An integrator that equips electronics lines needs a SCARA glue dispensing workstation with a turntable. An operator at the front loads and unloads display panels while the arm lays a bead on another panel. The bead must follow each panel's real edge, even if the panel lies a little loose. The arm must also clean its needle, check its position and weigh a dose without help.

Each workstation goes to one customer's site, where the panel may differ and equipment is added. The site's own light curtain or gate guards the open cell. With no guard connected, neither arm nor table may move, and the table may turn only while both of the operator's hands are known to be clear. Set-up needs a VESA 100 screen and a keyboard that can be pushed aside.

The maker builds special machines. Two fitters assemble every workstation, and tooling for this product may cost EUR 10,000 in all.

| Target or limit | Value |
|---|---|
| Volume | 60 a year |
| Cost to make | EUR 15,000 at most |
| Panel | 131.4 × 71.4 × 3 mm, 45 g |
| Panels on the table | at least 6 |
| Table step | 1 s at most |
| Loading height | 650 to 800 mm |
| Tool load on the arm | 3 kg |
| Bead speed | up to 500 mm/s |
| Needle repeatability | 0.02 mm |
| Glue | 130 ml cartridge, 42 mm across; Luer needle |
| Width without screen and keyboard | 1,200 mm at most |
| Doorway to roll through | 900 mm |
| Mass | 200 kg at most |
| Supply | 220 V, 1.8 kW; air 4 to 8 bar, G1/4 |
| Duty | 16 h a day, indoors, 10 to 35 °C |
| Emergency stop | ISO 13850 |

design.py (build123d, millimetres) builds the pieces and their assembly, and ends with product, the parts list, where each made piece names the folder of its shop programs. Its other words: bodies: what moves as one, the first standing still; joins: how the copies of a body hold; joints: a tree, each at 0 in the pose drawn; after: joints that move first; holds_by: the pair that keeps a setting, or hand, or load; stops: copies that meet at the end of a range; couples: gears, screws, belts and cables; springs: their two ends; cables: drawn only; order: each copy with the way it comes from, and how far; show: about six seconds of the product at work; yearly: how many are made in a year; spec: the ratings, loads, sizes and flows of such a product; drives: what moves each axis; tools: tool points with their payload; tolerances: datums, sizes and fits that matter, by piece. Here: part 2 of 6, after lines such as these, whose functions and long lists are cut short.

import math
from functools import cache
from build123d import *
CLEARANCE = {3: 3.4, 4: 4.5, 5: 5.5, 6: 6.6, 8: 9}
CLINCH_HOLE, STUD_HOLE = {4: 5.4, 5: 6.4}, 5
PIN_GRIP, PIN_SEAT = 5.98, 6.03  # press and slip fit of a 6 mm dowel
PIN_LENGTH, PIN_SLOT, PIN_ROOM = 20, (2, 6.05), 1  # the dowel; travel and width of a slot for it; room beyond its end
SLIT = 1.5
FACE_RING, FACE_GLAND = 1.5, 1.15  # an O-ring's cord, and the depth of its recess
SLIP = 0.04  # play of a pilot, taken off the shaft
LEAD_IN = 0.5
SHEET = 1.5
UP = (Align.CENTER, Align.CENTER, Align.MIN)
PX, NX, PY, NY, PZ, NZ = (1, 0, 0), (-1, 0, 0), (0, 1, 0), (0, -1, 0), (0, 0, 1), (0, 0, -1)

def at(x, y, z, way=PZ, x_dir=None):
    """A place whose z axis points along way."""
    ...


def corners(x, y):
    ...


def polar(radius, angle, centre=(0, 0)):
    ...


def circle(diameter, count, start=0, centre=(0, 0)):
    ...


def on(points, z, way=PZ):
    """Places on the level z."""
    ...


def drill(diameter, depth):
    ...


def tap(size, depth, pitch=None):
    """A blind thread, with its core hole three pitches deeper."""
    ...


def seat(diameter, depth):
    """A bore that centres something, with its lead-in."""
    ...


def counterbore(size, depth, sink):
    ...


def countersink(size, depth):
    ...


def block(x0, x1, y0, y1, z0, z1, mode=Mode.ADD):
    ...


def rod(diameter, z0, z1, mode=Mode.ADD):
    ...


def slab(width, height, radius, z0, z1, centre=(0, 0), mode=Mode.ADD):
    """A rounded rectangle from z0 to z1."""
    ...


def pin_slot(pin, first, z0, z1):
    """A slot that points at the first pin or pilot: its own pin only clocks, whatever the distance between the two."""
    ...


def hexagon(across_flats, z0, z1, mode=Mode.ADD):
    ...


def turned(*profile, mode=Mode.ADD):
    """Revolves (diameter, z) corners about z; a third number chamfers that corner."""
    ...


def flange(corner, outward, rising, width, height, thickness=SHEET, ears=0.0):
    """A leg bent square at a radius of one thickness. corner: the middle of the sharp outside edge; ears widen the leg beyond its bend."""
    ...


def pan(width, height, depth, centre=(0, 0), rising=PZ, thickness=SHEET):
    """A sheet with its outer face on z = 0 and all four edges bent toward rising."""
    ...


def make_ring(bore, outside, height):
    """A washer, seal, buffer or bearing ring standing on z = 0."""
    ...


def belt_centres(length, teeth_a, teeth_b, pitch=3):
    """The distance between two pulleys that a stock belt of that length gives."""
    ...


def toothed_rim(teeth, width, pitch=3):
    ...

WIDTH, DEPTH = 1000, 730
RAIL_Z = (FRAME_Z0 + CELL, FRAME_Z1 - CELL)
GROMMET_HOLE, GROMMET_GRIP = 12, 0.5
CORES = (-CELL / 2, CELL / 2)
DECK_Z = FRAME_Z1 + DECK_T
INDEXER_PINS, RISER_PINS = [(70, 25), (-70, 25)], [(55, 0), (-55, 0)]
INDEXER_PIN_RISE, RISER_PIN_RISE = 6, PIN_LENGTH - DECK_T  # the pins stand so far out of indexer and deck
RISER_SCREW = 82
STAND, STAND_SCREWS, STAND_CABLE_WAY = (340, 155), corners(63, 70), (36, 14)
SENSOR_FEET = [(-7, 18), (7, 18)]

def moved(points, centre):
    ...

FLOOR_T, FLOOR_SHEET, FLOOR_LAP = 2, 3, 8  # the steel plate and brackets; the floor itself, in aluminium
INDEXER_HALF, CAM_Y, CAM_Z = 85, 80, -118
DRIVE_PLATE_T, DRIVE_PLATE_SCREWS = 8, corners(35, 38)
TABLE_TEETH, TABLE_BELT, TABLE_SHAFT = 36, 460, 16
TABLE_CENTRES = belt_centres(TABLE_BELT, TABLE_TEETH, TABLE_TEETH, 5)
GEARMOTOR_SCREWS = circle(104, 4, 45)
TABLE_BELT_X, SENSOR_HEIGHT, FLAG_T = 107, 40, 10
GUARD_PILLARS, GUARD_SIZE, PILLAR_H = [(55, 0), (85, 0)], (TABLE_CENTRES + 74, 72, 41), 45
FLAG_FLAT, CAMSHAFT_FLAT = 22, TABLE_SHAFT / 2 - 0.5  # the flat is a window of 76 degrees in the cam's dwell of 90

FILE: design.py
def table_shaft_end(z0, z1):
    """The keyed end that takes a pulley, with a flat for its set screw."""
    rod(TABLE_SHAFT - 0.02, z0, z1)
    block(-2.5, 2.5, 0, TABLE_SHAFT / 2 + 2, z0 + 12, z1 - 1)
    block(CAMSHAFT_FLAT, TABLE_SHAFT, -5, 5, z0 + 12, z1, Mode.SUBTRACT)


def make_indexer_camshaft():
    """The cam is drawn at its root, without the rib that drives the followers."""
    with BuildPart() as shaft:
        rod(25, -INDEXER_HALF, INDEXER_HALF)
        rod(60, -66.9, 66.9)
        Torus(CAM_Y, 52.7, mode=Mode.SUBTRACT)  # its waist wraps round the followers
        table_shaft_end(INDEXER_HALF, INDEXER_HALF + 42)
        rod(TABLE_SHAFT - 0.02, -INDEXER_HALF - 48, -INDEXER_HALF)
        block(-TABLE_SHAFT, -CAMSHAFT_FLAT, -5, 5, -INDEXER_HALF - 48, -INDEXER_HALF - 30, Mode.SUBTRACT)  # it faces the sensor in mid-dwell, and phases the flag
    return shaft.part


def make_dwell_flag():
    with BuildPart() as flag:
        rod(56, -FLAG_T / 2, FLAG_T / 2)
        with Locations((0, 0, FLAG_T / 2)):
            seat(TABLE_SHAFT, FLAG_T)
        block(-30, -FLAG_FLAT, -30, 30, -FLAG_T, FLAG_T, Mode.SUBTRACT)  # the sensor, on -x, sees this gap during the dwell
        with Locations(at(-FLAG_FLAT, 0, 0, NX)):
            drill(4, FLAG_FLAT - TABLE_SHAFT / 2 + 1)
    return flag.part


def make_drive_plate():
    with BuildPart() as plate:
        with BuildSketch():
            with Locations((TABLE_CENTRES / 2 + 3, 0)):
                RectangleRounded(TABLE_CENTRES + 102, 100, 8)
            Circle(15, mode=Mode.SUBTRACT)
            with Locations(*DRIVE_PLATE_SCREWS):
                Circle(CLEARANCE[8] / 2, mode=Mode.SUBTRACT)
            with Locations((TABLE_CENTRES, 0)):  # the slots tension the belt
                SlotCenterToCenter(8, 36, mode=Mode.SUBTRACT)
                with Locations(*GEARMOTOR_SCREWS):
                    SlotCenterToCenter(8, CLEARANCE[6], mode=Mode.SUBTRACT)
        extrude(amount=DRIVE_PLATE_T)
        with Locations(*on(GUARD_PILLARS, DRIVE_PLATE_T)):
            drill(4, DRIVE_PLATE_T)
    return plate.part


def make_belt_guard():
    """It is open toward the drive plate."""
    with BuildPart() as guard:
        pan(*GUARD_SIZE, (TABLE_CENTRES / 2, 0), NZ)
        with Locations(*GUARD_PILLARS):
            drill(CLEARANCE[4], SHEET)
    return guard.part


def make_gearmotor():
    with BuildPart() as motor:
        slab(90, 90, 8, -72, 0)
        turned((0, -186), (84, -186, 5), (88, -150), (88, -72), (0, -72))
        rod(34, 0, 5)
        block(40, 66, -26, 26, -140, -86)  # terminal box
        rod(TABLE_SHAFT + 0.1, -40, 5, Mode.SUBTRACT)
        rod(50.2, -30.1, -9.9, Mode.SUBTRACT)
        with Locations(*GEARMOTOR_SCREWS):
            drill(6, 16)
    return motor.part


def make_gearmotor_shaft():
    with BuildPart() as shaft:
        rod(TABLE_SHAFT, -39, 0)
        rod(50, -30, -10)
        table_shaft_end(0, 42)
    return shaft.part


def make_sensor_bracket():
    """The upright stands on y = 0, the foot lies toward +y."""
    with BuildPart() as bracket:
        block(-14, 14, 2 * FLOOR_T, 27, 0, FLOOR_T)
        flange((0, 0, 0), NY, PZ, 28, SENSOR_HEIGHT + 13, FLOOR_T)
        with Locations(*on(SENSOR_FEET, FLOOR_T)):
            drill(CLEARANCE[4], FLOOR_T)
        with Locations(at(0, 0, SENSOR_HEIGHT, NY)):
            drill(12.2, FLOOR_T)
    return bracket.part


def make_proximity_switch():
    with BuildPart() as switch:
        turned((0, -28), (8, -28), (8, -22), (12, -22), (12, 22, 0.5), (0, 22))
    return switch.part


# ---------------------------------------------------------------- riser and service stand

RISER_W, RISER_H, RISER_WALL, RISER_CORNER = 140, 132, 5, 6
RISER_FOOT, RISER_TOP_T, RISER_STOCK = (190, 10), 10, 2  # foot and top are faced parallel after welding
GUSSET = (24, 44, 8)
BASE_SCREWS, BASE_PINS = corners(57, 57), [(38, -58), (-38, 58)]
STAND_SIZE, STAND_T, STAND_WALL = (136, 180, 72), 8, 10
ALIGNER, PURGE_CUP, SCALE = (-22, 42), (42, 48), (12, -42)  # on the stand
STAND_UNIT_SCREWS = [(0, -10), (0, 10)]


def make_riser_foot():
    width, thick = RISER_FOOT
    with BuildPart() as plate:
        slab(width, width, 3, 0, thick)
        rod(80, 0, thick, Mode.SUBTRACT)
        with Locations(*on(corners(RISER_SCREW, RISER_SCREW), thick)):
            countersink(8, thick)
        with Locations((*RISER_PINS[0], thick)):
            drill(PIN_SEAT, thick)
        pin_slot(RISER_PINS[1], RISER_PINS[0], 0, RISER_PIN_RISE + PIN_ROOM)
    return plate.part


RISER_TUBE = RISER_H - RISER_FOOT[1] - RISER_TOP_T


def make_riser_tube():
    with BuildPart() as tube:
        slab(RISER_W, RISER_W, RISER_CORNER, 0, RISER_TUBE)
        slab(RISER_W - 2 * RISER_WALL, RISER_W - 2 * RISER_WALL, RISER_CORNER - RISER_WALL, 0, RISER_TUBE, mode=Mode.SUBTRACT)
    return tube.part


def make_riser_top():
    with BuildPart() as plate:
        slab(RISER_W, RISER_W, RISER_CORNER, -RISER_TOP_T, 0)
        drill(80, RISER_TOP_T)
        with Locations(*BASE_SCREWS):
            drill(8, RISER_TOP_T)
        with Locations(*BASE_PINS):
            drill(PIN_GRIP, RISER_TOP_T)
    return plate.part


def make_gusset():
    width, height, thick = GUSSET
    with BuildPart() as gusset:
        with BuildSketch():
            Polygon((0, 0), (width, 0), (width, 2), (2, height), (0, height), align=None)
        extrude(amount=thick / 2, both=True)
    return gusset.part


def make_stand_plate():
    with BuildPart() as plate:
        slab(*STAND_SIZE[:2], 1.5, 0, STAND_T)
        with Locations(*on(STAND_SCREWS, STAND_T)):
            drill(CLEARANCE[5], STAND_T)
        with Locations(*on([p for unit in (ALIGNER, PURGE_CUP, SCALE) for p in moved(STAND_UNIT_SCREWS, unit)], STAND_T)):
            drill(CLEARANCE[4], STAND_T)
        with Locations((*STAND_CABLE_WAY, STAND_T)):
            drill(GROMMET_HOLE, STAND_T)
    return plate.part


STAND_WALL_H = STAND_SIZE[2] - 2 * STAND_T


def make_stand_wall():
    with BuildPart() as wall:
        block(-STAND_SIZE[1] / 2, STAND_SIZE[1] / 2, 0, STAND_WALL_H, -STAND_WALL / 2, STAND_WALL / 2)
        with Locations(*[at(y, STAND_WALL_H, 0, PY) for x, y in STAND_SCREWS if x > 0]):
            drill(CLEARANCE[5], STAND_WALL_H)
    return wall.part


def stand_unit_threads():
    with Locations(*on(STAND_UNIT_SCREWS, 0, NZ)):
        drill(4, 10)


def make_aligner():
    """The needle is dipped into its crossed light barriers."""
    with BuildPart() as unit:
        slab(72, 72, 3, 0, 35)
        slab(73, 73, 3, 17, 18, mode=Mode.SUBTRACT)
        slab(70, 70, 3, 17, 18)
        slab(38, 38, 3, 14, 35, mode=Mode.SUBTRACT)
        stand_unit_threads()
    return unit.part


def make_aligner_liner():
    with BuildPart() as liner:
        slab(38, 38, 3, 0, 21)
        slab(34, 34, 2, 1, 21, mode=Mode.SUBTRACT)
    return liner.part


def make_purge_cup():
    with BuildPart() as cup:
        turned((0, 0), (32, 0), (32, 28), (26, 28), (26, 12), (0, 12))
        stand_unit_threads()
    return cup.part


def make_scale():
    with BuildPart() as scale:
        slab(86, 76, 4, 0, 24)
        rod(20, 24, 26)
        rod(52, 26, 29)
        stand_unit_threads()
    return scale.part


# ---------------------------------------------------------------- console

POST_AT, POST_D, POST_WALL, POST_TOP = (533, -267), 32, 2, 958
BRACKET_Z, BRACKET_LEG, BRACKET_T = 604, 70, 8
BRACKET_SCREWS = [(y, RAIL_Z[1] + slot - BRACKET_Z) for y in (-22, 22) for slot in CORES]
POST_FOOT_SCREWS, POST_FOOT_T, POST_FOOT_H, POST_SEAT, POST_SET_SCREWS = circle(53, 3), 7, 26, 4, (60, -60)
COLLAR_H, COLLAR_BORE, COLLAR_REACH, COLLAR_PINCH = 20, POST_D + 0.05, 43, -28
SWING_LENGTH, KNUCKLE_D, KNUCKLE_H = 130, 28, 18
# A pivot is a shoulder screw whose shoulder slides in a seat, 1 short of the floor, so that its thread sets the friction and takes up wear. Turned 100 degrees
# past contact, it presses two nested DIN 2093 A20 springs from 2.65 to 2.3, which load the friction washer with 3 kN; a nut locks it from below
PIVOT_D, PIVOT_SHOULDER, PIVOT_THREAD, PIVOT_ROOM = 10, 20, 13, 21
PIVOT_PILOT, PIVOT_SEAT, PIVOT_WEB = 4, 5, 12
PIVOT_WASHER, THRUST_WASHER, DISC_SPRING, DISC_SPRINGS_FITTED = 1.5, 1, (10.2, 20, 1.1), 2.3
PIVOT_GRIP = PIVOT_SHOULDER - PIVOT_PILOT - PIVOT_WASHER - THRUST_WASHER - DISC_SPRINGS_FITTED
SWING_WAIST, HEAD_H, VESA_Z, TRAY_BOSS = (98, 3), 42, 22, 18
MONITOR_CHAIN, TRAY_CHAIN = (870, 10, 32, -51), (631, -8, -42, -50)  # the collar's height, then the heading of collar and arms
HEAD_REACH, VESA_T, VESA_SCREWS, HEAD_SCREWS = 26, 4, corners(50, 50), [(-8, 8), (8, 8)]  # VESA 100
MONITOR_SIZE, MONITOR_DEPTH, VESA_75 = (318, 265), 43, corners(37.5, 37.5)
TRAY_SIZE, TRAY_T, TRAY_PLATE_T = (390, 152, 11), 2, 6


def make_post_bracket():
    """The outer corner lies on the y axis."""
    with BuildPart() as bracket:
        with BuildSketch(Plane.XZ):
            Polygon((0, 0), (0, -BRACKET_LEG), (BRACKET_T, -BRACKET_LEG), (BRACKET_T, -BRACKET_T), (BRACKET_LEG, -BRACKET_T), (BRACKET_LEG, 0), align=None)
        extrude(amount=BRACKET_LEG / 2, both=True)
        with Locations(*moved(POST_FOOT_SCREWS, (POST_AT[0] - WIDTH / 2, 0))):
            drill(5, BRACKET_T)
        with Locations(*[at(BRACKET_T, y, z, PX) for y, z in BRACKET_SCREWS]):
            drill(CLEARANCE[6], BRACKET_T)
    return bracket.part


def make_post_foot():
    with BuildPart() as foot:
        turned((24, 0), (64, 0, 0.5), (64, POST_FOOT_T, 1), (44, POST_FOOT_T), (42, POST_FOOT_H, 1), (POST_D + 0.1, POST_FOOT_H, LEAD_IN), (POST_D + 0.1, POST_SEAT), (24, POST_SEAT))
        with Locations(*on(POST_FOOT_SCREWS, POST_FOOT_T)):
            drill(CLEARANCE[5], POST_FOOT_T)
        with Locations(*[Rot(0, 0, angle) * at(23, 0, 19, PX) for angle in POST_SET_SCREWS]):
            drill(6, 9)
    return foot.part


POST_TUBE = POST_TOP - BRACKET_Z - POST_SEAT


def make_console_post():
    with BuildPart() as post:
        rod(POST_D, 0, POST_TUBE)
        rod(POST_D - 2 * POST_WALL, 0, POST_TUBE, Mode.SUBTRACT)
    return post.part


def make_post_cap():
    with BuildPart() as cap:
        bore = POST_D - 2 * POST_WALL + 0.08
        turned((bore - 3, -12), (bore, -12, 0.6), (bore, 0), (POST_D, 0), (POST_D, 3, 1.5), (0, 3), (0, 0), (bore - 3, 0))
    return cap.part


def pinch(x, z, half):
    """The hole of an M5 screw along y that draws a slit shut."""
    with Locations(at(x, half, z, PY)):
        drill(CLEARANCE[5], half)
    with Locations(at(x, 0, z, PY)):
        drill(5, half)


def pivot_seat(height):
    """The seat and thread of a pivot's screw, over the room for its lock nut."""
    with Locations((0, 0, height)):
        seat(PIVOT_D, PIVOT_SEAT)
        drill(8, height)
    rod(PIVOT_ROOM, 0, height - PIVOT_WEB, Mode.SUBTRACT)


def make_collar():
    with BuildPart() as collar:
        with BuildSketch() as outline:
            Circle(22)
            with Locations((COLLAR_REACH, 0)):
                Circle(KNUCKLE_D / 2)
            with Locations((5, 0)):
                Rectangle(78, 18)
            fillet(outline.vertices().filter_by(lambda v: abs(abs(v.Y) - 9) < 0.01 and v.X > -30), 6.5)
        extrude(amount=COLLAR_H)
        with Locations((0, 0, COLLAR_H)):
            seat(COLLAR_BORE, COLLAR_H)
        with Locations((COLLAR_REACH, 0)):
            pivot_seat(COLLAR_H)
        pinch(COLLAR_PINCH, COLLAR_H / 2, 9)
        block(-35, -10, -SLIT / 2, SLIT / 2, 0, COLLAR_H, Mode.SUBTRACT)
    return collar.part


def pivot_bore(height):
    with Locations((0, 0, height)):
        drill(PIVOT_D, height)
        drill(PIVOT_ROOM, height - PIVOT_GRIP)


def make_pivot_screw():
    """ISO 7379; z = 0 is the shoulder."""
    with BuildPart() as screw:
        turned((0, -PIVOT_THREAD), (8, -PIVOT_THREAD, 0.8), (8, 0), (PIVOT_D - SLIP, 0), (PIVOT_D - SLIP, PIVOT_SHOULDER), (16, PIVOT_SHOULDER), (16, PIVOT_SHOULDER + 7, 0.8), (0, PIVOT_SHOULDER + 7))
        hexagon(5, PIVOT_SHOULDER + 3, PIVOT_SHOULDER + 7, Mode.SUBTRACT)
    return screw.part


def make_disc_springs():
    """The nested pair as fitted."""
    bore, outside, thick = DISC_SPRING
    with BuildPart() as springs:
        turned((outside, 0), (outside, 2 * thick), (bore, DISC_SPRINGS_FITTED), (bore, DISC_SPRINGS_FITTED - 2 * thick))
    return springs.part


def make_pivot_cap():
    """It is pressed into the recess over a pivot's screw."""
    skirt = PIVOT_ROOM + GROMMET_GRIP
    with BuildPart() as cap:
        turned((18, -3), (skirt, -3, 0.5), (skirt, 0), (KNUCKLE_D - 1, 0), (KNUCKLE_D - 1, 7), (0, 7), (0, 4.5), (18, 4.5))
        fillet(cap.edges().sort_by(Axis.Z)[-1], 5)
    return cap.part


def make_swing_arm():
    with BuildPart() as arm:
        with BuildSketch() as outline:
            with Locations((0, 0), (SWING_LENGTH, 0)):
                Circle(KNUCKLE_D / 2)
            with Locations((SWING_LENGTH / 2, 0)):
                Rectangle(SWING_LENGTH, 18)
            fillet(outline.vertices().filter_by(lambda v: abs(abs(v.Y) - 9) < 0.01), 8)
        extrude(amount=KNUCKLE_H)
        slab(SWING_WAIST[0], 2 * KNUCKLE_D, 1, KNUCKLE_H - SWING_WAIST[1], KNUCKLE_H, (SWING_LENGTH / 2, 0), Mode.SUBTRACT)
        pivot_bore(KNUCKLE_H)
        with Locations((SWING_LENGTH, 0)):
            pivot_seat(KNUCKLE_H)
    return arm.part


def make_monitor_head():
    with BuildPart() as head:
        with BuildSketch():
            Circle(KNUCKLE_D / 2)
            Rectangle(KNUCKLE_D, HEAD_REACH, align=(Align.CENTER, Align.MAX))
        extrude(amount=HEAD_H)
        pivot_bore(HEAD_H)
        with Locations(*[at(x, -HEAD_REACH, y + VESA_Z, NY) for x, y in HEAD_SCREWS]):
            tap(4, 11)
    return head.part


def make_vesa_plate():
    with BuildPart() as plate:
        with BuildSketch() as outline:
            for angle in (45, -45):
                SlotCenterToCenter(math.dist(VESA_SCREWS[0], VESA_SCREWS[3]), 16, rotation=angle)
            fillet(outline.vertices().filter_by(lambda v: math.hypot(v.X, v.Y) < 20), 36)
        extrude(amount=-VESA_T)
        with Locations(*VESA_SCREWS, *VESA_75):
            drill(CLEARANCE[4], VESA_T)
        with Locations(*HEAD_SCREWS):
            countersink(4, VESA_T)
    return plate.part


def make_monitor():
    width, height = MONITOR_SIZE
    with BuildPart() as monitor:
        with BuildSketch():
            RectangleRounded(190, 150, 6)
        with BuildSketch(Plane.XY.offset(26)):
            RectangleRounded(width - 10, height - 10, 6)
        loft()
        slab(width, height, 5, 26, MONITOR_DEPTH)
        chamfer(monitor.edges().group_by(Axis.Z)[-1], 2)
        slab(width - 28, height - 30, 1, MONITOR_DEPTH - 4, MONITOR_DEPTH, mode=Mode.SUBTRACT)
        with BuildSketch():  # the bay in its back
            Polygon((-90, 76), (90, 76), (146, 126), (-146, 126), align=None)
        extrude(amount=21, mode=Mode.SUBTRACT)
        with Locations(*on(VESA_SCREWS + VESA_75 + [(0, 58)], 0, NZ)):
            drill(4, 10)
        with Locations(*[(-140 + 11 * k, height / 2 - 8) for k in range(4)]):  # menu keys
            rod(5, MONITOR_DEPTH, MONITOR_DEPTH + 0.8)
    return monitor.part


def make_tray_boss():
    with BuildPart() as boss:
        rod(KNUCKLE_D, 0, TRAY_BOSS)
        pivot_bore(TRAY_BOSS)
    return boss.part


def make_tray_plate():
    with BuildPart() as plate:
        slab(200, 70, 10, -TRAY_PLATE_T, 0)
        drill(PIVOT_ROOM, TRAY_PLATE_T)
    return plate.part


def make_tray():
    with BuildPart() as tray:
        pan(*TRAY_SIZE, thickness=TRAY_T)
        rod(PIVOT_ROOM + 1, 0, TRAY_T, Mode.SUBTRACT)
    return tray.part


def make_keyboard():
    with BuildPart() as keyboard:
        slab(296, 126, 8, 0, 24)
        with Locations(Pos(0, 0, 14) * Rot(5, 0, 0)):  # the keys rise toward the back
            block(-150, 150, -70, 70, 0, 20, Mode.SUBTRACT)
            with Locations((0, 8)):
                with GridLocations(18, 18, 15, 5):
                    Box(15, 15, 8)
            with Locations(*[(x, -46) for x in (-126, -108, -90, -72, 54, 72, 90, 108, 126)]):
                Box(15, 15, 8)
            block(-61.5, 43.5, -53.5, -38.5, -4, 4)
    return keyboard.part


def make_mouse():
    with BuildPart() as mouse:
        for z, half_w, half_l, y in ((0, 25, 43, 0), (10, 28, 46, 0), (22, 23, 37, -3), (28, 13, 22, -6), (30, 4, 7, -7)):
            with BuildSketch(Plane.XY.offset(z)):
                with Locations((0, y)):
                    Ellipse(half_w, half_l)
        loft()
        with Locations(at(0, 20, 20, PX)):
            rod(14, -2.5, 2.5)
    return mouse.part


# ---------------------------------------------------------------- arm: motors and gears

INNER_LENGTH, OUTER_LENGTH = 335, 215
SHOULDER_ANGLE, ELBOW_ANGLE = -88, 90
SHOULDER_RANGE, ELBOW_RANGE, ROLL_RANGE, STROKE, LIFT_UP = 140, 150, 400, 180, 40
BASE_Z, INNER_Z, OUTER_Z = DECK_Z + RISER_H, 919, 976
STOCK = 2.5  # on cast faces that are machined

# Strain wave gear, size 20: z = 0 is the flexspline's flange, the motor comes from -z
GEAR_D, GEAR_RING_H, GEAR_OUTPUT_D, GEAR_LENGTH, GEAR_PILOT, GEAR_WALL = 90, 17, 70, 28.5, 2, 12
GEAR_SCREWS, OUTPUT_SCREWS, OUTPUT_WEB = circle(84, 12), circle(62, 16), 10
GEAR_O_RING, OUTPUT_O_RING, SHAFT_SEAL = (74, 2), (53, FACE_RING), (14, 24, 6)
SEAL_GROOVE = (73.3, 78.7, 1.5)  # inside, outside, depth
DIAPHRAGM_RELIEF = (44, 71, 0.8)  # only the flexspline's rim bears; its diaphragm warps by 0.15 over this gap
SHOULDER_RATIO, ELBOW_RATIO = 80, 50

# Servo frames: square, flange thickness, pilot, bolt holes, shaft, shaft length
FRAME_60 = (60, 6, 50, circle(70, 4, 45), 14, 30)
FRAME_40 = (40, 4, 30, circle(46, 2, 45), 8, 25)
SHOULDER_MOTOR, ELBOW_MOTOR, SMALL_MOTOR, BRAKE_LENGTH, RESOLVER_LENGTH = 68, 52, 50, 40, 19


@cache
def make_stator(square, length):
    _, flange_t, pilot, holes, shaft, _ = FRAME_60 if square == 60 else FRAME_40
    with BuildPart() as stator:
        slab(square, square, square / 10, -length, 0)
        with Locations(*on(circle(square * 1.3, 4, 45), -flange_t)):  # room for screw heads
            drill(square * 0.13 + 10, length)
        rod(pilot - SLIP, 0, 2.5)
        rod(shaft + 0.1, -length, 2.5, Mode.SUBTRACT)
        rod(0.56 * square + 0.6, 7.95 - length, -7.95, Mode.SUBTRACT)
        with Locations(*holes):
            drill(CLEARANCE[4], flange_t)
        block(-square / 2 - 9, -square / 2, -8, 8, 6 - length, 22 - length)  # power plug
    return stator.part


@cache
def make_rotor(square, length):
    shaft, reach = (FRAME_60 if square == 60 else FRAME_40)[4:]
    with BuildPart() as rotor:
        turned((0, -length), (shaft - 0.02, -length), (shaft - 0.02, 8 - length), (0.56 * square, 8 - length), (0.56 * square, -8), (shaft - 0.02, -8), (shaft - 0.02, reach, 0.5), (0, reach))
        block(shaft / 2 - shaft / 16, shaft, -shaft, shaft, 4 if square == 40 else 14, reach, Mode.SUBTRACT)
        if square == 60:
            with Locations((0, 0, reach)):
                drill(5, 12)
    return rotor.part


@cache
def make_motor_cap(square, length):
    """The resolver or the brake on a motor's tail."""
    with BuildPart() as cap:
        rod(square - 2, -length, 0)
        block(-square / 2 - 7, 2 - square / 2, -7, 7, 3 - length, 15 - length)
    return cap.part


@cache
def make_flexspline():
    """With the outer ring of the crossed roller bearing."""
    with BuildPart() as flexspline:
        turned((49, 0), (GEAR_D - SLIP, 0, 0.3), (GEAR_D - SLIP, GEAR_RING_H, 0.3), (GEAR_OUTPUT_D + 0.1, GEAR_RING_H), (GEAR_OUTPUT_D + 0.1, 14), (78.1, 10), (GEAR_OUTPUT_D + 0.1, 6),
               (GEAR_OUTPUT_D + 0.1, 1), (50.6, 1), (50.6, 26), (49, 26))
        with Locations(*on(GEAR_SCREWS, GEAR_RING_H)):
            drill(CLEARANCE[3], GEAR_RING_H)
    return flexspline.part


@cache
def make_circular_spline():
    """With the inner ring and the rollers."""
    outside = GEAR_OUTPUT_D - SLIP
    with BuildPart() as spline:
        turned((54, 3), (outside, 3), (outside, 6), (outside + 8, 10), (outside, 14), (outside, GEAR_LENGTH, 0.3), (50.8, GEAR_LENGTH), (50.8, 16), (54, 16))
        with Locations(*on(OUTPUT_SCREWS, GEAR_LENGTH)):
            drill(3, 8)
    return spline.part


SHAFT_END = FRAME_60[5] - GEAR_WALL


@cache
def make_wave_generator():
    with BuildPart() as generator:
        turned((14, 3, 0.4), (26, 3), (26, 17), (48.9, 17), (48.9, 25.5), (30, 25.5), (30, SHAFT_END + 3), (5.5, SHAFT_END + 3), (5.5, SHAFT_END), (14, SHAFT_END))
        block(6.15, 8, -5, 5, 3, SHAFT_END)
    return generator.part


def gear_seat():
    """The wall between a gear and its motor."""
    with Locations((0, 0, GEAR_PILOT)):
        seat(GEAR_D, GEAR_PILOT)
    seat(*SHAFT_SEAL[1:])
    drill(16, GEAR_WALL)
    for inside, outside, depth in (SEAL_GROOVE, DIAPHRAGM_RELIEF):
        with Locations((0, 0, -depth)):
            add(make_ring(inside, outside, depth), mode=Mode.SUBTRACT)
    with Locations(*GEAR_SCREWS):
        drill(3, GEAR_WALL)
    with Locations(at(0, 0, -GEAR_WALL, NZ)):
        seat(FRAME_60[2], 3)
        with Locations(*FRAME_60[3]):
            tap(4, 7.2)


ADAPTER_D, ADAPTER_PLAY, ADAPTER_SCREWS = 112, 0.15, circle(101, 6, 15)


def make_adapter():
    with BuildPart() as adapter:
        turned((0, -GEAR_WALL), (ADAPTER_D - ADAPTER_PLAY, -GEAR_WALL, LEAD_IN), (ADAPTER_D - ADAPTER_PLAY, GEAR_PILOT, LEAD_IN), (0, GEAR_PILOT))
        gear_seat()
        with Locations(*on(ADAPTER_SCREWS, GEAR_PILOT)):
            counterbore(4, GEAR_WALL + GEAR_PILOT, 4)
    return adapter.part


# ---------------------------------------------------------------- arm: base

BASE_H, BASE_D, BASE_WALL, BASE_FOOT_T, BASE_BACK, BASE_BLEND = 165, 124, 6, 10, -105, 4
ADAPTER_SEAT, BUFFER_SEAT = 148, 153
BASE_LUG = (50, 76, 112, 143, 9)  # x from and to, z from and to, half its width
BASE_PAD, BASE_PADS = (12, 63, 4), corners(58, 80.5)
BASE_PIN_DEPTH, BASE_PIN_SLOT = 14, (1.5, 6.05)
STOP_R, STOP_MARGIN = 76, 17.5  # a stop screw meets its buffers 3 degrees beyond the range
BUFFER_THREAD, BUFFER_D, BUFFER_LENGTH = 12, 22, 14
SHOULDER_BUFFERS = [polar(STOP_R, side * (SHOULDER_RANGE + STOP_MARGIN)) for side in (1, -1)]
ELBOW_BUFFERS = [polar(STOP_R, side * (180 - ELBOW_RANGE - STOP_MARGIN)) for side in (1, -1)]
PLATE_T, BASE_PLATE_Z, BASE_PLATE_SCREWS = 3, 85, [(x, y) for x in (-43, 43) for y in (-65, 0, 65)]
BASE_ELBOW, POWER_SOCKET, BASE_SOCKETS, BASE_COUPLINGS = (0, 34), (0, -43), [(-14, -17), (14, -17)], [(x, 4) for x in (-21, -7, 7, 21)]
BASE_EARTH, TOP_EARTH, STUD_LENGTH = (27, 44), (3, 18), 12  # flush studs, their threads inside
PCB_AT, PCB_SIZE, PCB_SCREWS, PCB_STANDOFF, STANDOFF_HOLE = (0, -8), (68, 62, 1.6), corners(30, 24), 25, 4.2
PCB_PLUGS = {"controller": (-16, 23), "shoulder": (14, 23), "arm": (0, -26.5)}
CELL_HOLDER, CELL_HOLDER_HOLES = (-7.5, 8.6), [(10.425, 0), (27.375, 0)]  # from its plus pin, as the holder has them


def drafted(x0, x1, z0, z1, half, radius=0):
    """A block that narrows by one degree to both sides of the parting y = 0."""
    with BuildPart() as part:
        with BuildSketch(Plane.XZ):
            with Locations((x0, z0)):
                Rectangle(x1 - x0, z1 - z0, align=Align.MIN)
        extrude(amount=half, both=True, taper=1)
        if radius:
            fillet([edge for face in part.faces().filter_by(Axis.Y) for edge in face.edges()], radius)
    return part.part


@cache
def base_body():
    """The outside as cast, too long at the three machined ends."""
    with BuildPart() as body:
        rod(BASE_D, -8, BASE_H + 8)
        add(drafted(-RISER_W / 2, RISER_W / 2, -12, BASE_FOOT_T + 3, RISER_W / 2, 1.5))
        with BuildSketch(Plane.XZ):  # the blend from column to foot
            with Locations((BASE_D / 2, BASE_FOOT_T + 1.7)):
                Rectangle(2 * BASE_BLEND, 2 * BASE_BLEND)
                with Locations((BASE_BLEND, BASE_BLEND)):
                    Circle(BASE_BLEND, mode=Mode.SUBTRACT)
        revolve(axis=Axis.Z)
        add(drafted(BASE_BACK, -10, 9, 141, 48, 5))
        add(drafted(BASE_BACK, -10, 100, BUFFER_SEAT + STOCK, 42, 2))
        add(drafted(BASE_BACK - 12, BASE_BACK + 13, 8, 161, 50, 3))
        add(drafted(*BASE_LUG, 2))
        add(drafted(50, 66, 5, 120, 5, 2))
    return body.part


@cache
def base_core():
    """The room inside, with the prints that leave by the floor, the top and the back."""
    bore, ledge = BASE_D - 2 * BASE_WALL, ADAPTER_SEAT - 11
    with BuildPart() as core:
        turned((0, -30), (bore - 8, -30), (bore - 8, 10), (bore, 18), (bore, ledge - 6), (bore - 12, ledge), (84, ledge), (84, ADAPTER_SEAT + STOCK),
               (ADAPTER_D - 2 * STOCK, ADAPTER_SEAT + STOCK), (ADAPTER_D - 2 * STOCK, BASE_H + 30), (0, BASE_H + 30))
        fillet(core.edges().filter_by(GeomType.CIRCLE).filter_by(lambda edge: edge.radius > 45 and 12 < edge.center().Z < BASE_H), 2.5)
        for x, reach, width, z0, z1 in ((BASE_BACK + 13, 70, 84, 17, 133), (BASE_BACK - 30, 70, 73, 21, 138)):
            with BuildPart() as room:
                with BuildSketch(Plane.YZ.offset(x)):
                    with Locations((0, (z0 + z1) / 2)):
                        RectangleRounded(width, z1 - z0, 6)
                extrude(amount=reach)
                fillet([edge for end in room.faces().filter_by(Axis.X) for edge in end.edges()], 2.5)
    return core.part


def back_frame():
    return at(BASE_BACK, 0, BASE_PLATE_Z, NX, NY)


def make_base():
    with BuildPart() as base:
        add(base_body())
        add(base_core(), mode=Mode.SUBTRACT)
        block(BASE_BACK, 100, -100, 100, 0, BASE_H, Mode.INTERSECT)
        with BuildSketch(Plane.XY.offset(BASE_FOOT_T)):  # pads under the foot screws
            with Locations(*BASE_PADS):
                SlotCenterToCenter(*BASE_PAD[:2])
        extrude(amount=BASE_PAD[2], mode=Mode.SUBTRACT)
        with Locations((0, 0, BASE_H)):
            seat(ADAPTER_D, BASE_H - ADAPTER_SEAT)
        with Locations(*on(ADAPTER_SCREWS, ADAPTER_SEAT)):
            drill(4, 14)
        with Locations(*on(SHOULDER_BUFFERS, BUFFER_SEAT)):
            rod(BUFFER_D + 2, 0, 6, Mode.SUBTRACT)
            drill(BUFFER_THREAD, 21)
        with Locations(*on(BASE_SCREWS, 0, NZ)):
            drill(CLEARANCE[8], BASE_FOOT_T)
        with Locations(at(*BASE_PINS[0], 0, NZ)):
            drill(PIN_SEAT, BASE_PIN_DEPTH)
        with BuildSketch():  # the second pin only clocks it
            with Locations(BASE_PINS[1]):
                SlotCenterToCenter(*BASE_PIN_SLOT, rotation=Vector(PX).get_angle(Vector(BASE_PINS[1]) - BASE_PINS[0]))
        extrude(amount=BASE_PIN_DEPTH, mode=Mode.SUBTRACT)
        with Locations(back_frame()):
            with Locations(*BASE_PLATE_SCREWS):
                tap(4, 8.5)
    return base.part


def make_stop_buffer():
    with BuildPart() as buffer:
        turned((0, -BUFFER_LENGTH), (BUFFER_THREAD, -BUFFER_LENGTH, 1), (BUFFER_THREAD, 0), (BUFFER_D, 0), (BUFFER_D, 12, 1), (0, 12))
        hexagon(6, 8, 12, Mode.SUBTRACT)
    return buffer.part


def make_base_plate():
    with BuildPart() as plate:
        slab(98, 146, 5, 0, PLATE_T)
        for points, diameter in ((BASE_PLATE_SCREWS, CLEARANCE[4]), ([BASE_ELBOW, POWER_SOCKET], 25.3), (BASE_SOCKETS, 16.2), (BASE_COUPLINGS, 5), ([BASE_EARTH], STUD_HOLE), (moved(PCB_SCREWS, PCB_AT), STANDOFF_HOLE)):
            with Locations(*on(points, PLATE_T)):
                drill(diameter, PLATE_T)
    return plate.part


def make_measurement_board():
    width, height, thick = PCB_SIZE
    with BuildPart() as board:
        slab(width, height, 2, 0, thick)
        with Locations(*on(PCB_SCREWS + moved(CELL_HOLDER_HOLES, CELL_HOLDER), thick)):
            drill(3.2, thick)
    return board.part

def make_elbow(rise, reach):
    """A conduit elbow on an M25 stud: up z, then along -x."""
    bend, collar = 30, min(34, reach - 32)
    with BuildPart() as elbow:
        turned((0, -11), (25, -11), (25, 0), (48, 0), (48, 4, 0.5), (42, 4), (42, 7), (34, rise - bend, 1), (0, rise - bend))
        with Locations(*circle(44, 4, 45)):  # the screws of its swivel flange
            rod(3.8, 4, 6.5)
        with Locations(at(-reach, 0, rise, PX)):
            rod(37, 0, collar)
            rod(33, collar, collar + 2)
            with Locations((0, 0, collar / 3), (0, 0, 2 * collar / 3)):  # the seams of its cap nut
                add(make_ring(35.4, 38, 1), mode=Mode.SUBTRACT)
        for diameter, mode in ((29, Mode.ADD), (20, Mode.SUBTRACT)):
            with BuildLine(Plane.XZ) as path:
                FilletPolyline((0, -11 if mode == Mode.SUBTRACT else 2), (0, rise), (-reach, rise), radius=bend)
            with BuildSketch(Plane.XY.offset((path.line @ 0).Z)):
                Circle(diameter / 2)
            sweep(path=path.line, mode=mode)
    return elbow.part


# ---------------------------------------------------------------- arm: inner link

LINK_H, LINK_W, BARREL_D, ELBOW_H, LINK_WALL, LINK_DRAFT = 42, 99, 124, 54, 5, 1.5
SHOULDER_GEAR_Z = BASE_Z + ADAPTER_SEAT + GEAR_WALL - INNER_Z  # both gear flanges, from the link's underside
ELBOW_GEAR_Z = OUTER_Z + GEAR_PILOT - INNER_Z
SHOULDER_FACE, ELBOW_FACE = SHOULDER_GEAR_Z + GEAR_LENGTH, ELBOW_GEAR_Z - GEAR_LENGTH
GEAR_ROOM, CAP_D, CAP_SCREWS, CAP_ROOM = 96, 92, circle(84, 4, 45), 76
CORE_X, CORE_PRINTS = (90, INNER_LENGTH - 90), [(125, 0), (INNER_LENGTH - 125, 0)]


def cone(diameter, z0, z1, draft, mode=Mode.ADD):
    """diameter at z0; it narrows toward z1."""
    radii = (diameter / 2, diameter / 2 - abs(z1 - z0) * math.tan(math.radians(draft)))
    with Locations((0, 0, min(z0, z1))):
        Cone(*radii[:: 1 if z1 > z0 else -1], abs(z1 - z0), align=UP, mode=mode)


def dish(diameter, top, floor):
    """A cast recess, with draft and a round corner."""
    with BuildPart() as recess:
        cone(diameter, top, floor, 2)
        fillet(recess.edges().sort_by(Axis.Z)[0], 3)
    return recess.part


@cache
def inner_link_body():
    """The outside as cast, parted at z = 0."""
    with BuildPart() as body:
        with BuildSketch() as outline:
            with Locations((0, 0), (INNER_LENGTH, 0)):
                Circle(BARREL_D / 2)
            with Locations((INNER_LENGTH / 2, 0)):
                Rectangle(INNER_LENGTH, LINK_W)
            fillet(outline.vertices().filter_by(lambda v: abs(abs(v.Y) - LINK_W / 2) < 0.01), 70)
        extrude(amount=LINK_H, taper=LINK_DRAFT)
        chamfer(body.edges().group_by(Axis.Z)[-1], 4)
        with Locations((INNER_LENGTH, 0)):
            cone(BARREL_D - 0.6, 0, ELBOW_H, LINK_DRAFT)
            add(dish(GEAR_ROOM - 2 * STOCK, ELBOW_H, ELBOW_FACE + GEAR_PILOT + STOCK), mode=Mode.SUBTRACT)
        with BuildSketch():  # flats for the vises
            Rectangle(3 * INNER_LENGTH, BARREL_D - 2.4)
        extrude(amount=ELBOW_H, taper=LINK_DRAFT, mode=Mode.INTERSECT)
        with BuildSketch():
            with Locations((INNER_LENGTH + BARREL_D / 2, 0)):
                RectangleRounded(20, 15, 3)
        extrude(amount=33, taper=LINK_DRAFT)
    return body.part


@cache
def inner_link_core():
    """The hollow of the beam, with two prints through its floor."""
    with BuildPart() as core:
        with BuildSketch(Plane.YZ.offset(CORE_X[0])):
            with Locations((0, LINK_H / 2)):
                RectangleRounded(LINK_W - 2 * LINK_WALL - 2, LINK_H - 2 * LINK_WALL, 6)
        extrude(amount=CORE_X[1] - CORE_X[0])
        fillet([edge for end in core.faces().filter_by(Axis.X) for edge in end.edges()], 4)
        with Locations(*CORE_PRINTS):
            cone(40, LINK_WALL + 1, -20, 2)
    return core.part


def link_end(gear_depth, cap_depth):
    """At z = 0 the gear's output bears on the web, which keeps its grease in; the gear lies below, the cap above."""
    with Locations(at(0, 0, -gear_depth, NZ)):
        drill(GEAR_ROOM, gear_depth - GEAR_PILOT)
    with Locations(at(0, 0, -GEAR_PILOT, NZ)):
        seat(GEAR_OUTPUT_D, GEAR_PILOT)
    with Locations((0, 0, cap_depth)):
        drill(CAP_D, PLATE_T)
        drill(CAP_ROOM, cap_depth - OUTPUT_WEB)
    rod(OUTPUT_O_RING[0] + 2 * FACE_RING, 0, FACE_GLAND, Mode.SUBTRACT)
    with Locations(*on(OUTPUT_SCREWS, OUTPUT_WEB)):
        drill(CLEARANCE[3], OUTPUT_WEB)
    with Locations(*on(CAP_SCREWS, cap_depth - PLATE_T)):
        tap(3, 6.5)


SHOULDER_END, ELBOW_END = at(0, 0, SHOULDER_FACE), at(INNER_LENGTH, 0, ELBOW_FACE, NZ)
STOP_SCREWS = [at(STOP_R, 0, 1.5, NZ), at(INNER_LENGTH - STOP_R, 0, LINK_H - 1.5)]


def make_inner_link():
    with BuildPart() as link:
        add(inner_link_body())
        add(inner_link_core(), mode=Mode.SUBTRACT)
        with Locations(SHOULDER_END):
            link_end(SHOULDER_FACE, LINK_H - SHOULDER_FACE)
        with Locations(ELBOW_END):
            link_end(ELBOW_H - ELBOW_FACE, ELBOW_FACE)
        with Locations(*STOP_SCREWS):
            rod(18, 0, 1.5, Mode.SUBTRACT)
            tap(10, 19)
    return link.part


def make_link_cap():
    with BuildPart() as cap:
        rod(CAP_D - 0.6, 0, PLATE_T)
        with Locations(*on(CAP_SCREWS, PLATE_T)):
            countersink(3, PLATE_T)
    return cap.part


# ---------------------------------------------------------------- arm: outer link and cover; x runs from the elbow to the quill

# z, rear end, nose, half width at the rear, half width at the nose
COVER_ROWS = [(0, -76, 278, 63, 56), (50, -74, 275, 62, 54.5), (110, -69.5, 266, 59.5, 51), (160, -64.5, 252, 56.5, 47), (210, -59, 233, 53, 43)]
COVER_H, COVER_WALL, COVER_EDGE = 200, 3, 6
COVER_BROW = [(118, COVER_H), (152, 193), (200, 164), (245, 145), (290, 137)]
WELL_D, WELL_FLOOR, WELL_HOLE = 66, 110, 58  # the cover lifts off over the cartridge holder
COVER_SCREWS = [(72, 50), (72, -50), (190, 47), (190, -47)]  # set back, so that their bosses pass the countershaft's wheel and the nut housing
TOP_PLATE, TOP_PLATE_SCREWS = (35, 0), corners(59, 26)
TOP_ELBOW, TOP_SOCKET, RELEASE_BUTTON, TOP_COUPLINGS = (-33, 0), (36, -10), (42, 13), [(x, y) for x in (-2, 12) for y in (-8, 8)]
# A tube leads the head's cord between the two belts, beside the roll belt's straight span; its bore and the gland's pass the camera's plug
HEAD_CABLE_WAY, GUIDE_D, GUIDE_BORE, GUIDE_SEAT, GUIDE_LENGTH = (152, -15.5), 18, 16, 8, 65
GLAND_THREAD, GLAND_PITCH, GLAND_STUD, GLAND_H = 20, 1.5, 6, 13
OUTER_H, OUTER_FLOOR, SEAT_Z = 23, 6, GEAR_PILOT + GEAR_WALL

# Ball screw spline 2020 and its belts
QUILL_D, QUILL_BORE, QUILL_LEAD, QUILL_Z = 20, 12, 20, (885, 1255)
NUT_D, NUT_FLANGE, NUT_FLANGE_T, NUT_SCREWS, NUT_SPIGOT = 56, 72, 6, circle(64, 6, 30), 38
PULLEY_SCREWS, LIFT_PULLEY_H, ROLL_PULLEY_H, PULLEY_WEB, PULLEY_BORE, SPIGOT_H = circle(30, 4, 45), 14, 17, 6, 21, 12
HOUSING_TOP, HOUSING_D, HOUSING_OPEN = 92, 90, -6
HOUSING_SCREWS = [polar(40.5, angle) for angle in (-85, -30, 30, 85)]
LOWER_BELT_Z, UPPER_BELT_Z = 39.5, 57.5
QUILL_PITCH, ROLL_BELT_W, UPPER_BELT_W, PINION_HUB, MOTOR_HUB = 5, 15, 9, 6, 7  # both nuts run on 5M belts; the roll belt pulls 300 N at the peak torque
LIFT_TEETH, FIRST_TEETH, SECOND_TEETH = (16, 30), (16, 64), (14, 42)
LIFT_BELT, FIRST_BELT, SECOND_BELT = 275, 231, 375
LIFT_HEADING, SECOND_HEADING, FIRST_HEADING = 167, 188, 142
LIFT_CENTRES, SECOND_CENTRES = belt_centres(LIFT_BELT, *LIFT_TEETH, QUILL_PITCH), belt_centres(SECOND_BELT, *SECOND_TEETH, QUILL_PITCH)
FIRST_CENTRES = belt_centres(FIRST_BELT, *FIRST_TEETH)
QUILL_AT = (OUTER_LENGTH, 0)
LIFT_MOTOR, COUNTERSHAFT = polar(LIFT_CENTRES, LIFT_HEADING, QUILL_AT), polar(SECOND_CENTRES, SECOND_HEADING, QUILL_AT)
ROLL_MOTOR = polar(FIRST_CENTRES, FIRST_HEADING, COUNTERSHAFT)
PILLARS, MOTOR_PLATE_T = [(x, y) for x in (55, 156) for y in (43, -43)], 6
PLATE_PINS, PLATE_PIN_LENGTH = [(44, -42), (142, 42)], 60  # they set the countershaft's upper bearing over its lower one
# The tensioner presses the roll belt's other span. It is drawn just touching; half a turn takes up 1.3
TENSIONER, TENSIONER_HEADING, TENSIONER_THROW, TENSIONER_D, TENSIONER_SINK = (132, 15.5), 109, 4, 22, 6
TENSIONER_FOOT = LOWER_BELT_Z - OUTER_H - (ROLL_BELT_W + 1) / 2
TENSIONER_H, TENSIONER_THREAD = TENSIONER_FOOT + ROLL_BELT_W + 1, 17
NUT_PLATE_T, NUT_PLATE_RING = 3, (29, 37)
MOTOR_PLATE_Z = OUTER_H + PILLAR_H
COUNTERSHAFT_FLAT, COUNTERSHAFT_LAND = 4.4, 2
BEARING_698, BEARING_SEAT, BEARING_FLOAT = (8, 19, 6), 19.02, 0.5  # the upper ring is bonded in and locates the shaft; the lower one floats

# The leads of the motors and of the head end in sockets on a plate, 50 under the cover's opening, where the conduit's leads plug in
PLUG_PILLARS, PLUG_PILLAR_H = [(42, 43), (44, -33), (86, -33)], 70
PLUG_PLATE = [(6, -39), (92, -39), (92, -7), (39, -7), (39, 37), (48, 37), (48, 49), (26, 49), (6, 29)]  # it leaves the roll servo and its screws free
PLUG_PLATE_Z = MOTOR_PLATE_Z + MOTOR_PLATE_T + PLUG_PILLAR_H
PLUG_SOCKETS = {"power": ((22, -14), 20, 15), "signal": ((22, 14), 16, 13), "camera": ((76, -18), 12, 12), "air": ((56, -18), 5, 9)}  # place, thread, height


def plan(row, inset=0.0):
    """The egg-shaped outline of the cover at one row."""
    z, rear, nose, rear_w, nose_w = row
    a, b, full = rear + 1.1 * rear_w, nose - 1.15 * nose_w, 0.62
    rear, nose, rear_w, nose_w = rear + inset, nose - inset, rear_w - inset, nose_w - inset
    lean = 10 / (b - a)
    with BuildLine(Plane.XY.offset(z)) as outline:
        for s in (1, -1):
            Bezier((rear, 0), (rear, s * rear_w * full), (a - (a - rear) * full, s * rear_w), (a, s * rear_w))
            Bezier((a, s * rear_w), ((a + b) / 2, s * rear_w), (b - 0.3 * (b - a), s * (nose_w + 3)), (b, s * nose_w))
            Bezier((b, s * nose_w), (b + (nose - b) * full, s * (nose_w - lean * (nose - b) * full)), (nose, s * nose_w * full), (nose, 0))
    return Face(Wire(outline.edges()))


@cache
def cover_body(inset):
    with BuildPart() as body:
        loft([plan(row, inset) for row in COVER_ROWS])
        brow = [(x - 0.3 * inset, z - inset) for x, z in COVER_BROW]
        with BuildSketch(Plane.XZ):
            with BuildLine():
                Polyline(brow[-1], (brow[-1][0], -5), (-90, -5), (-90, brow[0][1]), brow[0])
                Spline(*brow, tangents=((1, 0), (1, -0.1)))
            make_face()
        extrude(amount=80, both=True, mode=Mode.INTERSECT)
        fillet([edge for edge in body.edges() if edge.bounding_box().min.Z > 120 and not (edge.geom_type == GeomType.LINE and abs(edge.center().Y) < 1)], COVER_EDGE - inset)
    return body.part


def make_cover():
    with BuildPart() as inside:  # the room, less the well, the bosses and their brackets
        add(cover_body(COVER_WALL))
        with Locations(QUILL_AT):
            rod(WELL_D + 2 * COVER_WALL, WELL_FLOOR - COVER_WALL, COVER_H, Mode.SUBTRACT)
        for x, y in COVER_SCREWS:
            slab(11, 30, 5.4, OUTER_H, OUTER_H + 12, (x, y + math.copysign(9.5, y)), Mode.SUBTRACT)
        with Locations(*moved(TOP_PLATE_SCREWS, TOP_PLATE)):
            rod(9, COVER_H - 8, COVER_H, Mode.SUBTRACT)
    with BuildPart() as cover:
        add(cover_body(0))
        add(inside.part, mode=Mode.SUBTRACT)
        with Locations(QUILL_AT):
            rod(WELL_D, WELL_FLOOR, COVER_H + 1, Mode.SUBTRACT)
            rod(WELL_HOLE, WELL_FLOOR - 5, WELL_FLOOR, Mode.SUBTRACT)
        slab(108, 48, 8, COVER_H - 5, COVER_H + 1, TOP_PLATE, Mode.SUBTRACT)
        with Locations(*on(COVER_SCREWS, OUTER_H, NZ)):
            drill(5, 9)
        with Locations(*on(moved(TOP_PLATE_SCREWS, TOP_PLATE), COVER_H)):
            drill(4, 6.5)
    return cover.part


def make_top_plate():
    with BuildPart() as plate:
        slab(130, 64, 6, 0, PLATE_T)
        for points, diameter in ((TOP_PLATE_SCREWS, CLEARANCE[3]), ([TOP_ELBOW], 25.3), ([TOP_SOCKET], 16.2), ([RELEASE_BUTTON], 12.2), (TOP_COUPLINGS, 5), ([TOP_EARTH], STUD_HOLE)):
            with Locations(*on(points, PLATE_T)):
                drill(diameter, PLATE_T)
    return plate.part


@cache
def outer_link_body():
    """As cast, parted at its underside."""
    top, gap = OUTER_H + STOCK, COVER_WALL + 1
    with BuildPart() as body:
        loft([plan((-STOCK, *COVER_ROWS[0][1:]), gap), plan((top, *COVER_ROWS[0][1:]), gap + 1.6)])
        with BuildSketch(Plane.XY.offset(top)) as pocket:
            Polygon((92, -48), (135, -48), (135, 2), (119, 2), (119, 48), (92, 48), align=None)
            with Locations(COUNTERSHAFT):
                Circle(15, mode=Mode.SUBTRACT)
            fillet(pocket.vertices().filter_by(lambda v: abs(v.Y - COUNTERSHAFT[1]) > 0.01), 6)
        extrude(amount=OUTER_FLOOR - top, taper=2, mode=Mode.SUBTRACT)
        fillet(body.edges().filter_by_position(Axis.Z, OUTER_FLOOR - 0.1, OUTER_FLOOR + 0.1), 3)
        with Locations((0, 0), QUILL_AT):
            add(dish(82, top, SEAT_Z + STOCK), mode=Mode.SUBTRACT)
    return body.part


ELBOW_GEAR = at(0, 0, GEAR_PILOT, NZ)


def make_outer_link():
    with BuildPart() as link:
        add(outer_link_body())
        block(-100, 300, -100, 100, 0, OUTER_H, Mode.INTERSECT)
        rod(88, SEAT_Z, OUTER_H, Mode.SUBTRACT)
        with Locations(ELBOW_GEAR):
            gear_seat()
        with Locations(QUILL_AT):
            with Locations((0, 0, OUTER_H)):  # the nut housing's register, bored with the spline nut's seat
                seat(HOUSING_D, OUTER_H - SEAT_Z)
            with Locations((0, 0, SEAT_Z)):
                seat(NUT_D, SEAT_Z)
                with Locations(*NUT_SCREWS):
                    drill(4, SEAT_Z)
            with Locations(*on(HOUSING_SCREWS, 0, NZ)):
                counterbore(4, SEAT_Z, 4)
        with Locations((*COUNTERSHAFT, OUTER_H)):
            seat(BEARING_SEAT, BEARING_698[2] + BEARING_FLOAT)
            drill(15, BEARING_698[2] + 2)
        with Locations(*on(PILLARS, OUTER_H)):
            tap(4, 9.5)
        with Locations(*on(COVER_SCREWS, OUTER_H)):
            drill(CLEARANCE[4], OUTER_H)
        with Locations(*on(ELBOW_BUFFERS, 0, NZ)):
            tap(BUFFER_THREAD, BUFFER_LENGTH + 1)
        with Locations(at(*HEAD_CABLE_WAY, 0, NZ)):
            tap(GLAND_THREAD, GLAND_STUD + 2.5, GLAND_PITCH)
            drill(GUIDE_BORE, OUTER_H)
        with Locations((*HEAD_CABLE_WAY, OUTER_H)):
            drill(GUIDE_D + 0.1, GUIDE_SEAT)
        with Locations(at(*TENSIONER, 0, NZ)):
            counterbore(5, OUTER_H, TENSIONER_SINK)
        with Locations(*on(PLATE_PINS, OUTER_H)):
            drill(PIN_GRIP, 12)
            drill(5.8, 14)
    return link.part


SPLINE_GROOVES = circle(QUILL_D, 3)


def make_quill():
    """The ball screw's helical groove is left out."""
    length = QUILL_Z[1] - QUILL_Z[0]
    with BuildPart() as quill:
        turned((QUILL_BORE, 0), (QUILL_D - 0.03, 0, 0.6), (QUILL_D - 0.03, length, 0.6), (QUILL_BORE, length))
        with Locations(*SPLINE_GROOVES):
            rod(3, 0, length, Mode.SUBTRACT)
        with Locations((0, 0, SOCKET_Z + SOCKET_SCREW_Z - QUILL_GROOVE[1] / 2 - QUILL_Z[0])):
            add(make_ring(QUILL_GROOVE[0], QUILL_D + 1, QUILL_GROOVE[1]), mode=Mode.SUBTRACT)
    return quill.part


@cache
def make_nut_ring(length):
    """The flanged outer ring of a nut's bearing; z = 0 is the flange's seat."""
    with BuildPart() as ring:
        turned((44.1, -length), (NUT_D - SLIP, -length, 0.5), (NUT_D - SLIP, 0), (NUT_FLANGE - SLIP, 0), (NUT_FLANGE - SLIP, NUT_FLANGE_T, 0.3), (44.1, NUT_FLANGE_T), (44.1, 0), (50.1, -3), (44.1, -6))
        with Locations(*on(NUT_SCREWS, NUT_FLANGE_T)):
            drill(CLEARANCE[4], NUT_FLANGE_T)
    return ring.part


def nut_body(z0, z1, ring_z, pulley_end):
    """The turning part of a nut, with the spigot and threads for its pulley at one end."""
    end, way = (z1, 1) if pulley_end == PZ else (z0, -1)
    turned((QUILL_D + 0.03, z0), (44, z0, 0.5), (44, ring_z - 6), (50, ring_z - 3), (44, ring_z), (44, z1, 0.5), (QUILL_D + 0.03, z1))
    with Locations(at(0, 0, end, pulley_end)):
        with Locations((0, 0, -SPIGOT_H)):
            add(make_ring(NUT_SPIGOT - SLIP, 46, SPIGOT_H), mode=Mode.SUBTRACT)
        with Locations(*PULLEY_SCREWS):
            drill(3, 8)


SPLINE_NUT_Z = (-2, LOWER_BELT_Z + ROLL_PULLEY_H / 2 - PULLEY_WEB)
SCREW_NUT_Z = (UPPER_BELT_Z - LIFT_PULLEY_H / 2 + PULLEY_WEB, 112)


def make_spline_nut():
    with BuildPart() as nut:
        nut_body(*SPLINE_NUT_Z, SEAT_Z, PZ)
        with Locations(*SPLINE_GROOVES):  # the rows of balls
            rod(2.94, SPLINE_NUT_Z[0] + 3, SPLINE_NUT_Z[1] - 3)
    return nut.part


def make_screw_nut():
    with BuildPart() as nut:
        nut_body(*SCREW_NUT_Z, HOUSING_TOP, NZ)
    return nut.part


def quill_pulley(teeth, height):
    """Teeth about z = 0, the web at the top."""
    half = height / 2
    toothed_rim(teeth, height, QUILL_PITCH)
    rod(PULLEY_BORE, -half, half, Mode.SUBTRACT)
    with Locations(at(0, 0, -half, NZ)):
        seat(NUT_SPIGOT, height - PULLEY_WEB)
    with Locations(*on(PULLEY_SCREWS, half)):
        counterbore(3, PULLEY_WEB, 3.2)


def make_roll_pulley():
    with BuildPart() as pulley:
        quill_pulley(SECOND_TEETH[1], ROLL_PULLEY_H)
    return pulley.part


def make_lift_pulley():
    with BuildPart() as pulley:
        quill_pulley(LIFT_TEETH[1], LIFT_PULLEY_H)
    return pulley.part


HOUSING_H, HOUSING_WEB = HOUSING_TOP - SEAT_Z, 10


def make_nut_housing():
    """It carries the screw nut, and is open toward the belts. Its foot fits between the spline nut's flange, which holds it one way, and the link's register, which holds it the other."""
    web, outside = HOUSING_H - HOUSING_WEB, HOUSING_D - SLIP
    with BuildPart() as housing:
        turned((NUT_FLANGE, 0, LEAD_IN), (outside, 0, LEAD_IN), (outside, HOUSING_H, 0.5), (NUT_D, HOUSING_H, LEAD_IN), (NUT_D, web), (NUT_FLANGE, web))
        block(-HOUSING_D, HOUSING_OPEN, -HOUSING_D, HOUSING_D, 0, web, Mode.SUBTRACT)
        with Locations(*on(NUT_SCREWS, HOUSING_H)):
            drill(4, HOUSING_WEB)
        with Locations(*on(HOUSING_SCREWS, 0, NZ)):
            tap(4, 11.5)
    return housing.part


def make_countershaft():
    """z = 0 is the shoulder on the lower bearing."""
    journal, width = BEARING_698[0] + 0.008, BEARING_698[2]
    with BuildPart() as shaft:
        turned((0, -width), (journal, -width, 0.5), (journal, 0), (9.98, 0, 0.3), (9.98, PILLAR_H, 0.3), (journal, PILLAR_H), (journal, PILLAR_H + width, 0.5), (0, PILLAR_H + width))
        block(COUNTERSHAFT_FLAT, 6, -6, 6, COUNTERSHAFT_LAND, PILLAR_H - COUNTERSHAFT_LAND, Mode.SUBTRACT)  # flat for the set screws
    return shaft.part


def make_motor_plate():
    with BuildPart() as plate:
        with BuildSketch():
            with Locations((100, 0)):
                RectangleRounded(128, 100, 7)
            with Locations(*COVER_SCREWS[:2]):  # the cover's bosses pass here
                Circle(7, mode=Mode.SUBTRACT)
            with Locations(HEAD_CABLE_WAY):
                SlotCenterPoint((GUIDE_D / 2, 0), (0, 0), GUIDE_D + 2, mode=Mode.SUBTRACT)
            with Locations(PLATE_PINS[1]):  # the second pin only clocks it
                SlotCenterToCenter(1.5, 6.1, rotation=Vector(PX).get_angle(Vector(PLATE_PINS[1]) - PLATE_PINS[0]), mode=Mode.SUBTRACT)
            for motor, heading in ((LIFT_MOTOR, LIFT_HEADING), (ROLL_MOTOR, FIRST_HEADING)):  # the slots tension the belts
                with Locations(motor):
                    SlotCenterToCenter(3, FRAME_40[2] + 0.4, rotation=heading, mode=Mode.SUBTRACT)
                    with Locations(*[(x, -y) for x, y in FRAME_40[3]] if motor == LIFT_MOTOR else FRAME_40[3]):
                        SlotCenterToCenter(3, CLEARANCE[4], rotation=heading, mode=Mode.SUBTRACT)
        extrude(amount=MOTOR_PLATE_T)
        with Locations(*on(PILLARS, MOTOR_PLATE_T)):
            drill(CLEARANCE[4], MOTOR_PLATE_T)
        with Locations((*COUNTERSHAFT, MOTOR_PLATE_T)):
            drill(BEARING_SEAT, MOTOR_PLATE_T)
        with Locations((*PLATE_PINS[0], MOTOR_PLATE_T)):
            drill(PIN_SEAT, MOTOR_PLATE_T)
        with Locations(*on(PLUG_PILLARS, MOTOR_PLATE_T)):
            drill(4, MOTOR_PLATE_T)
    return plate.part
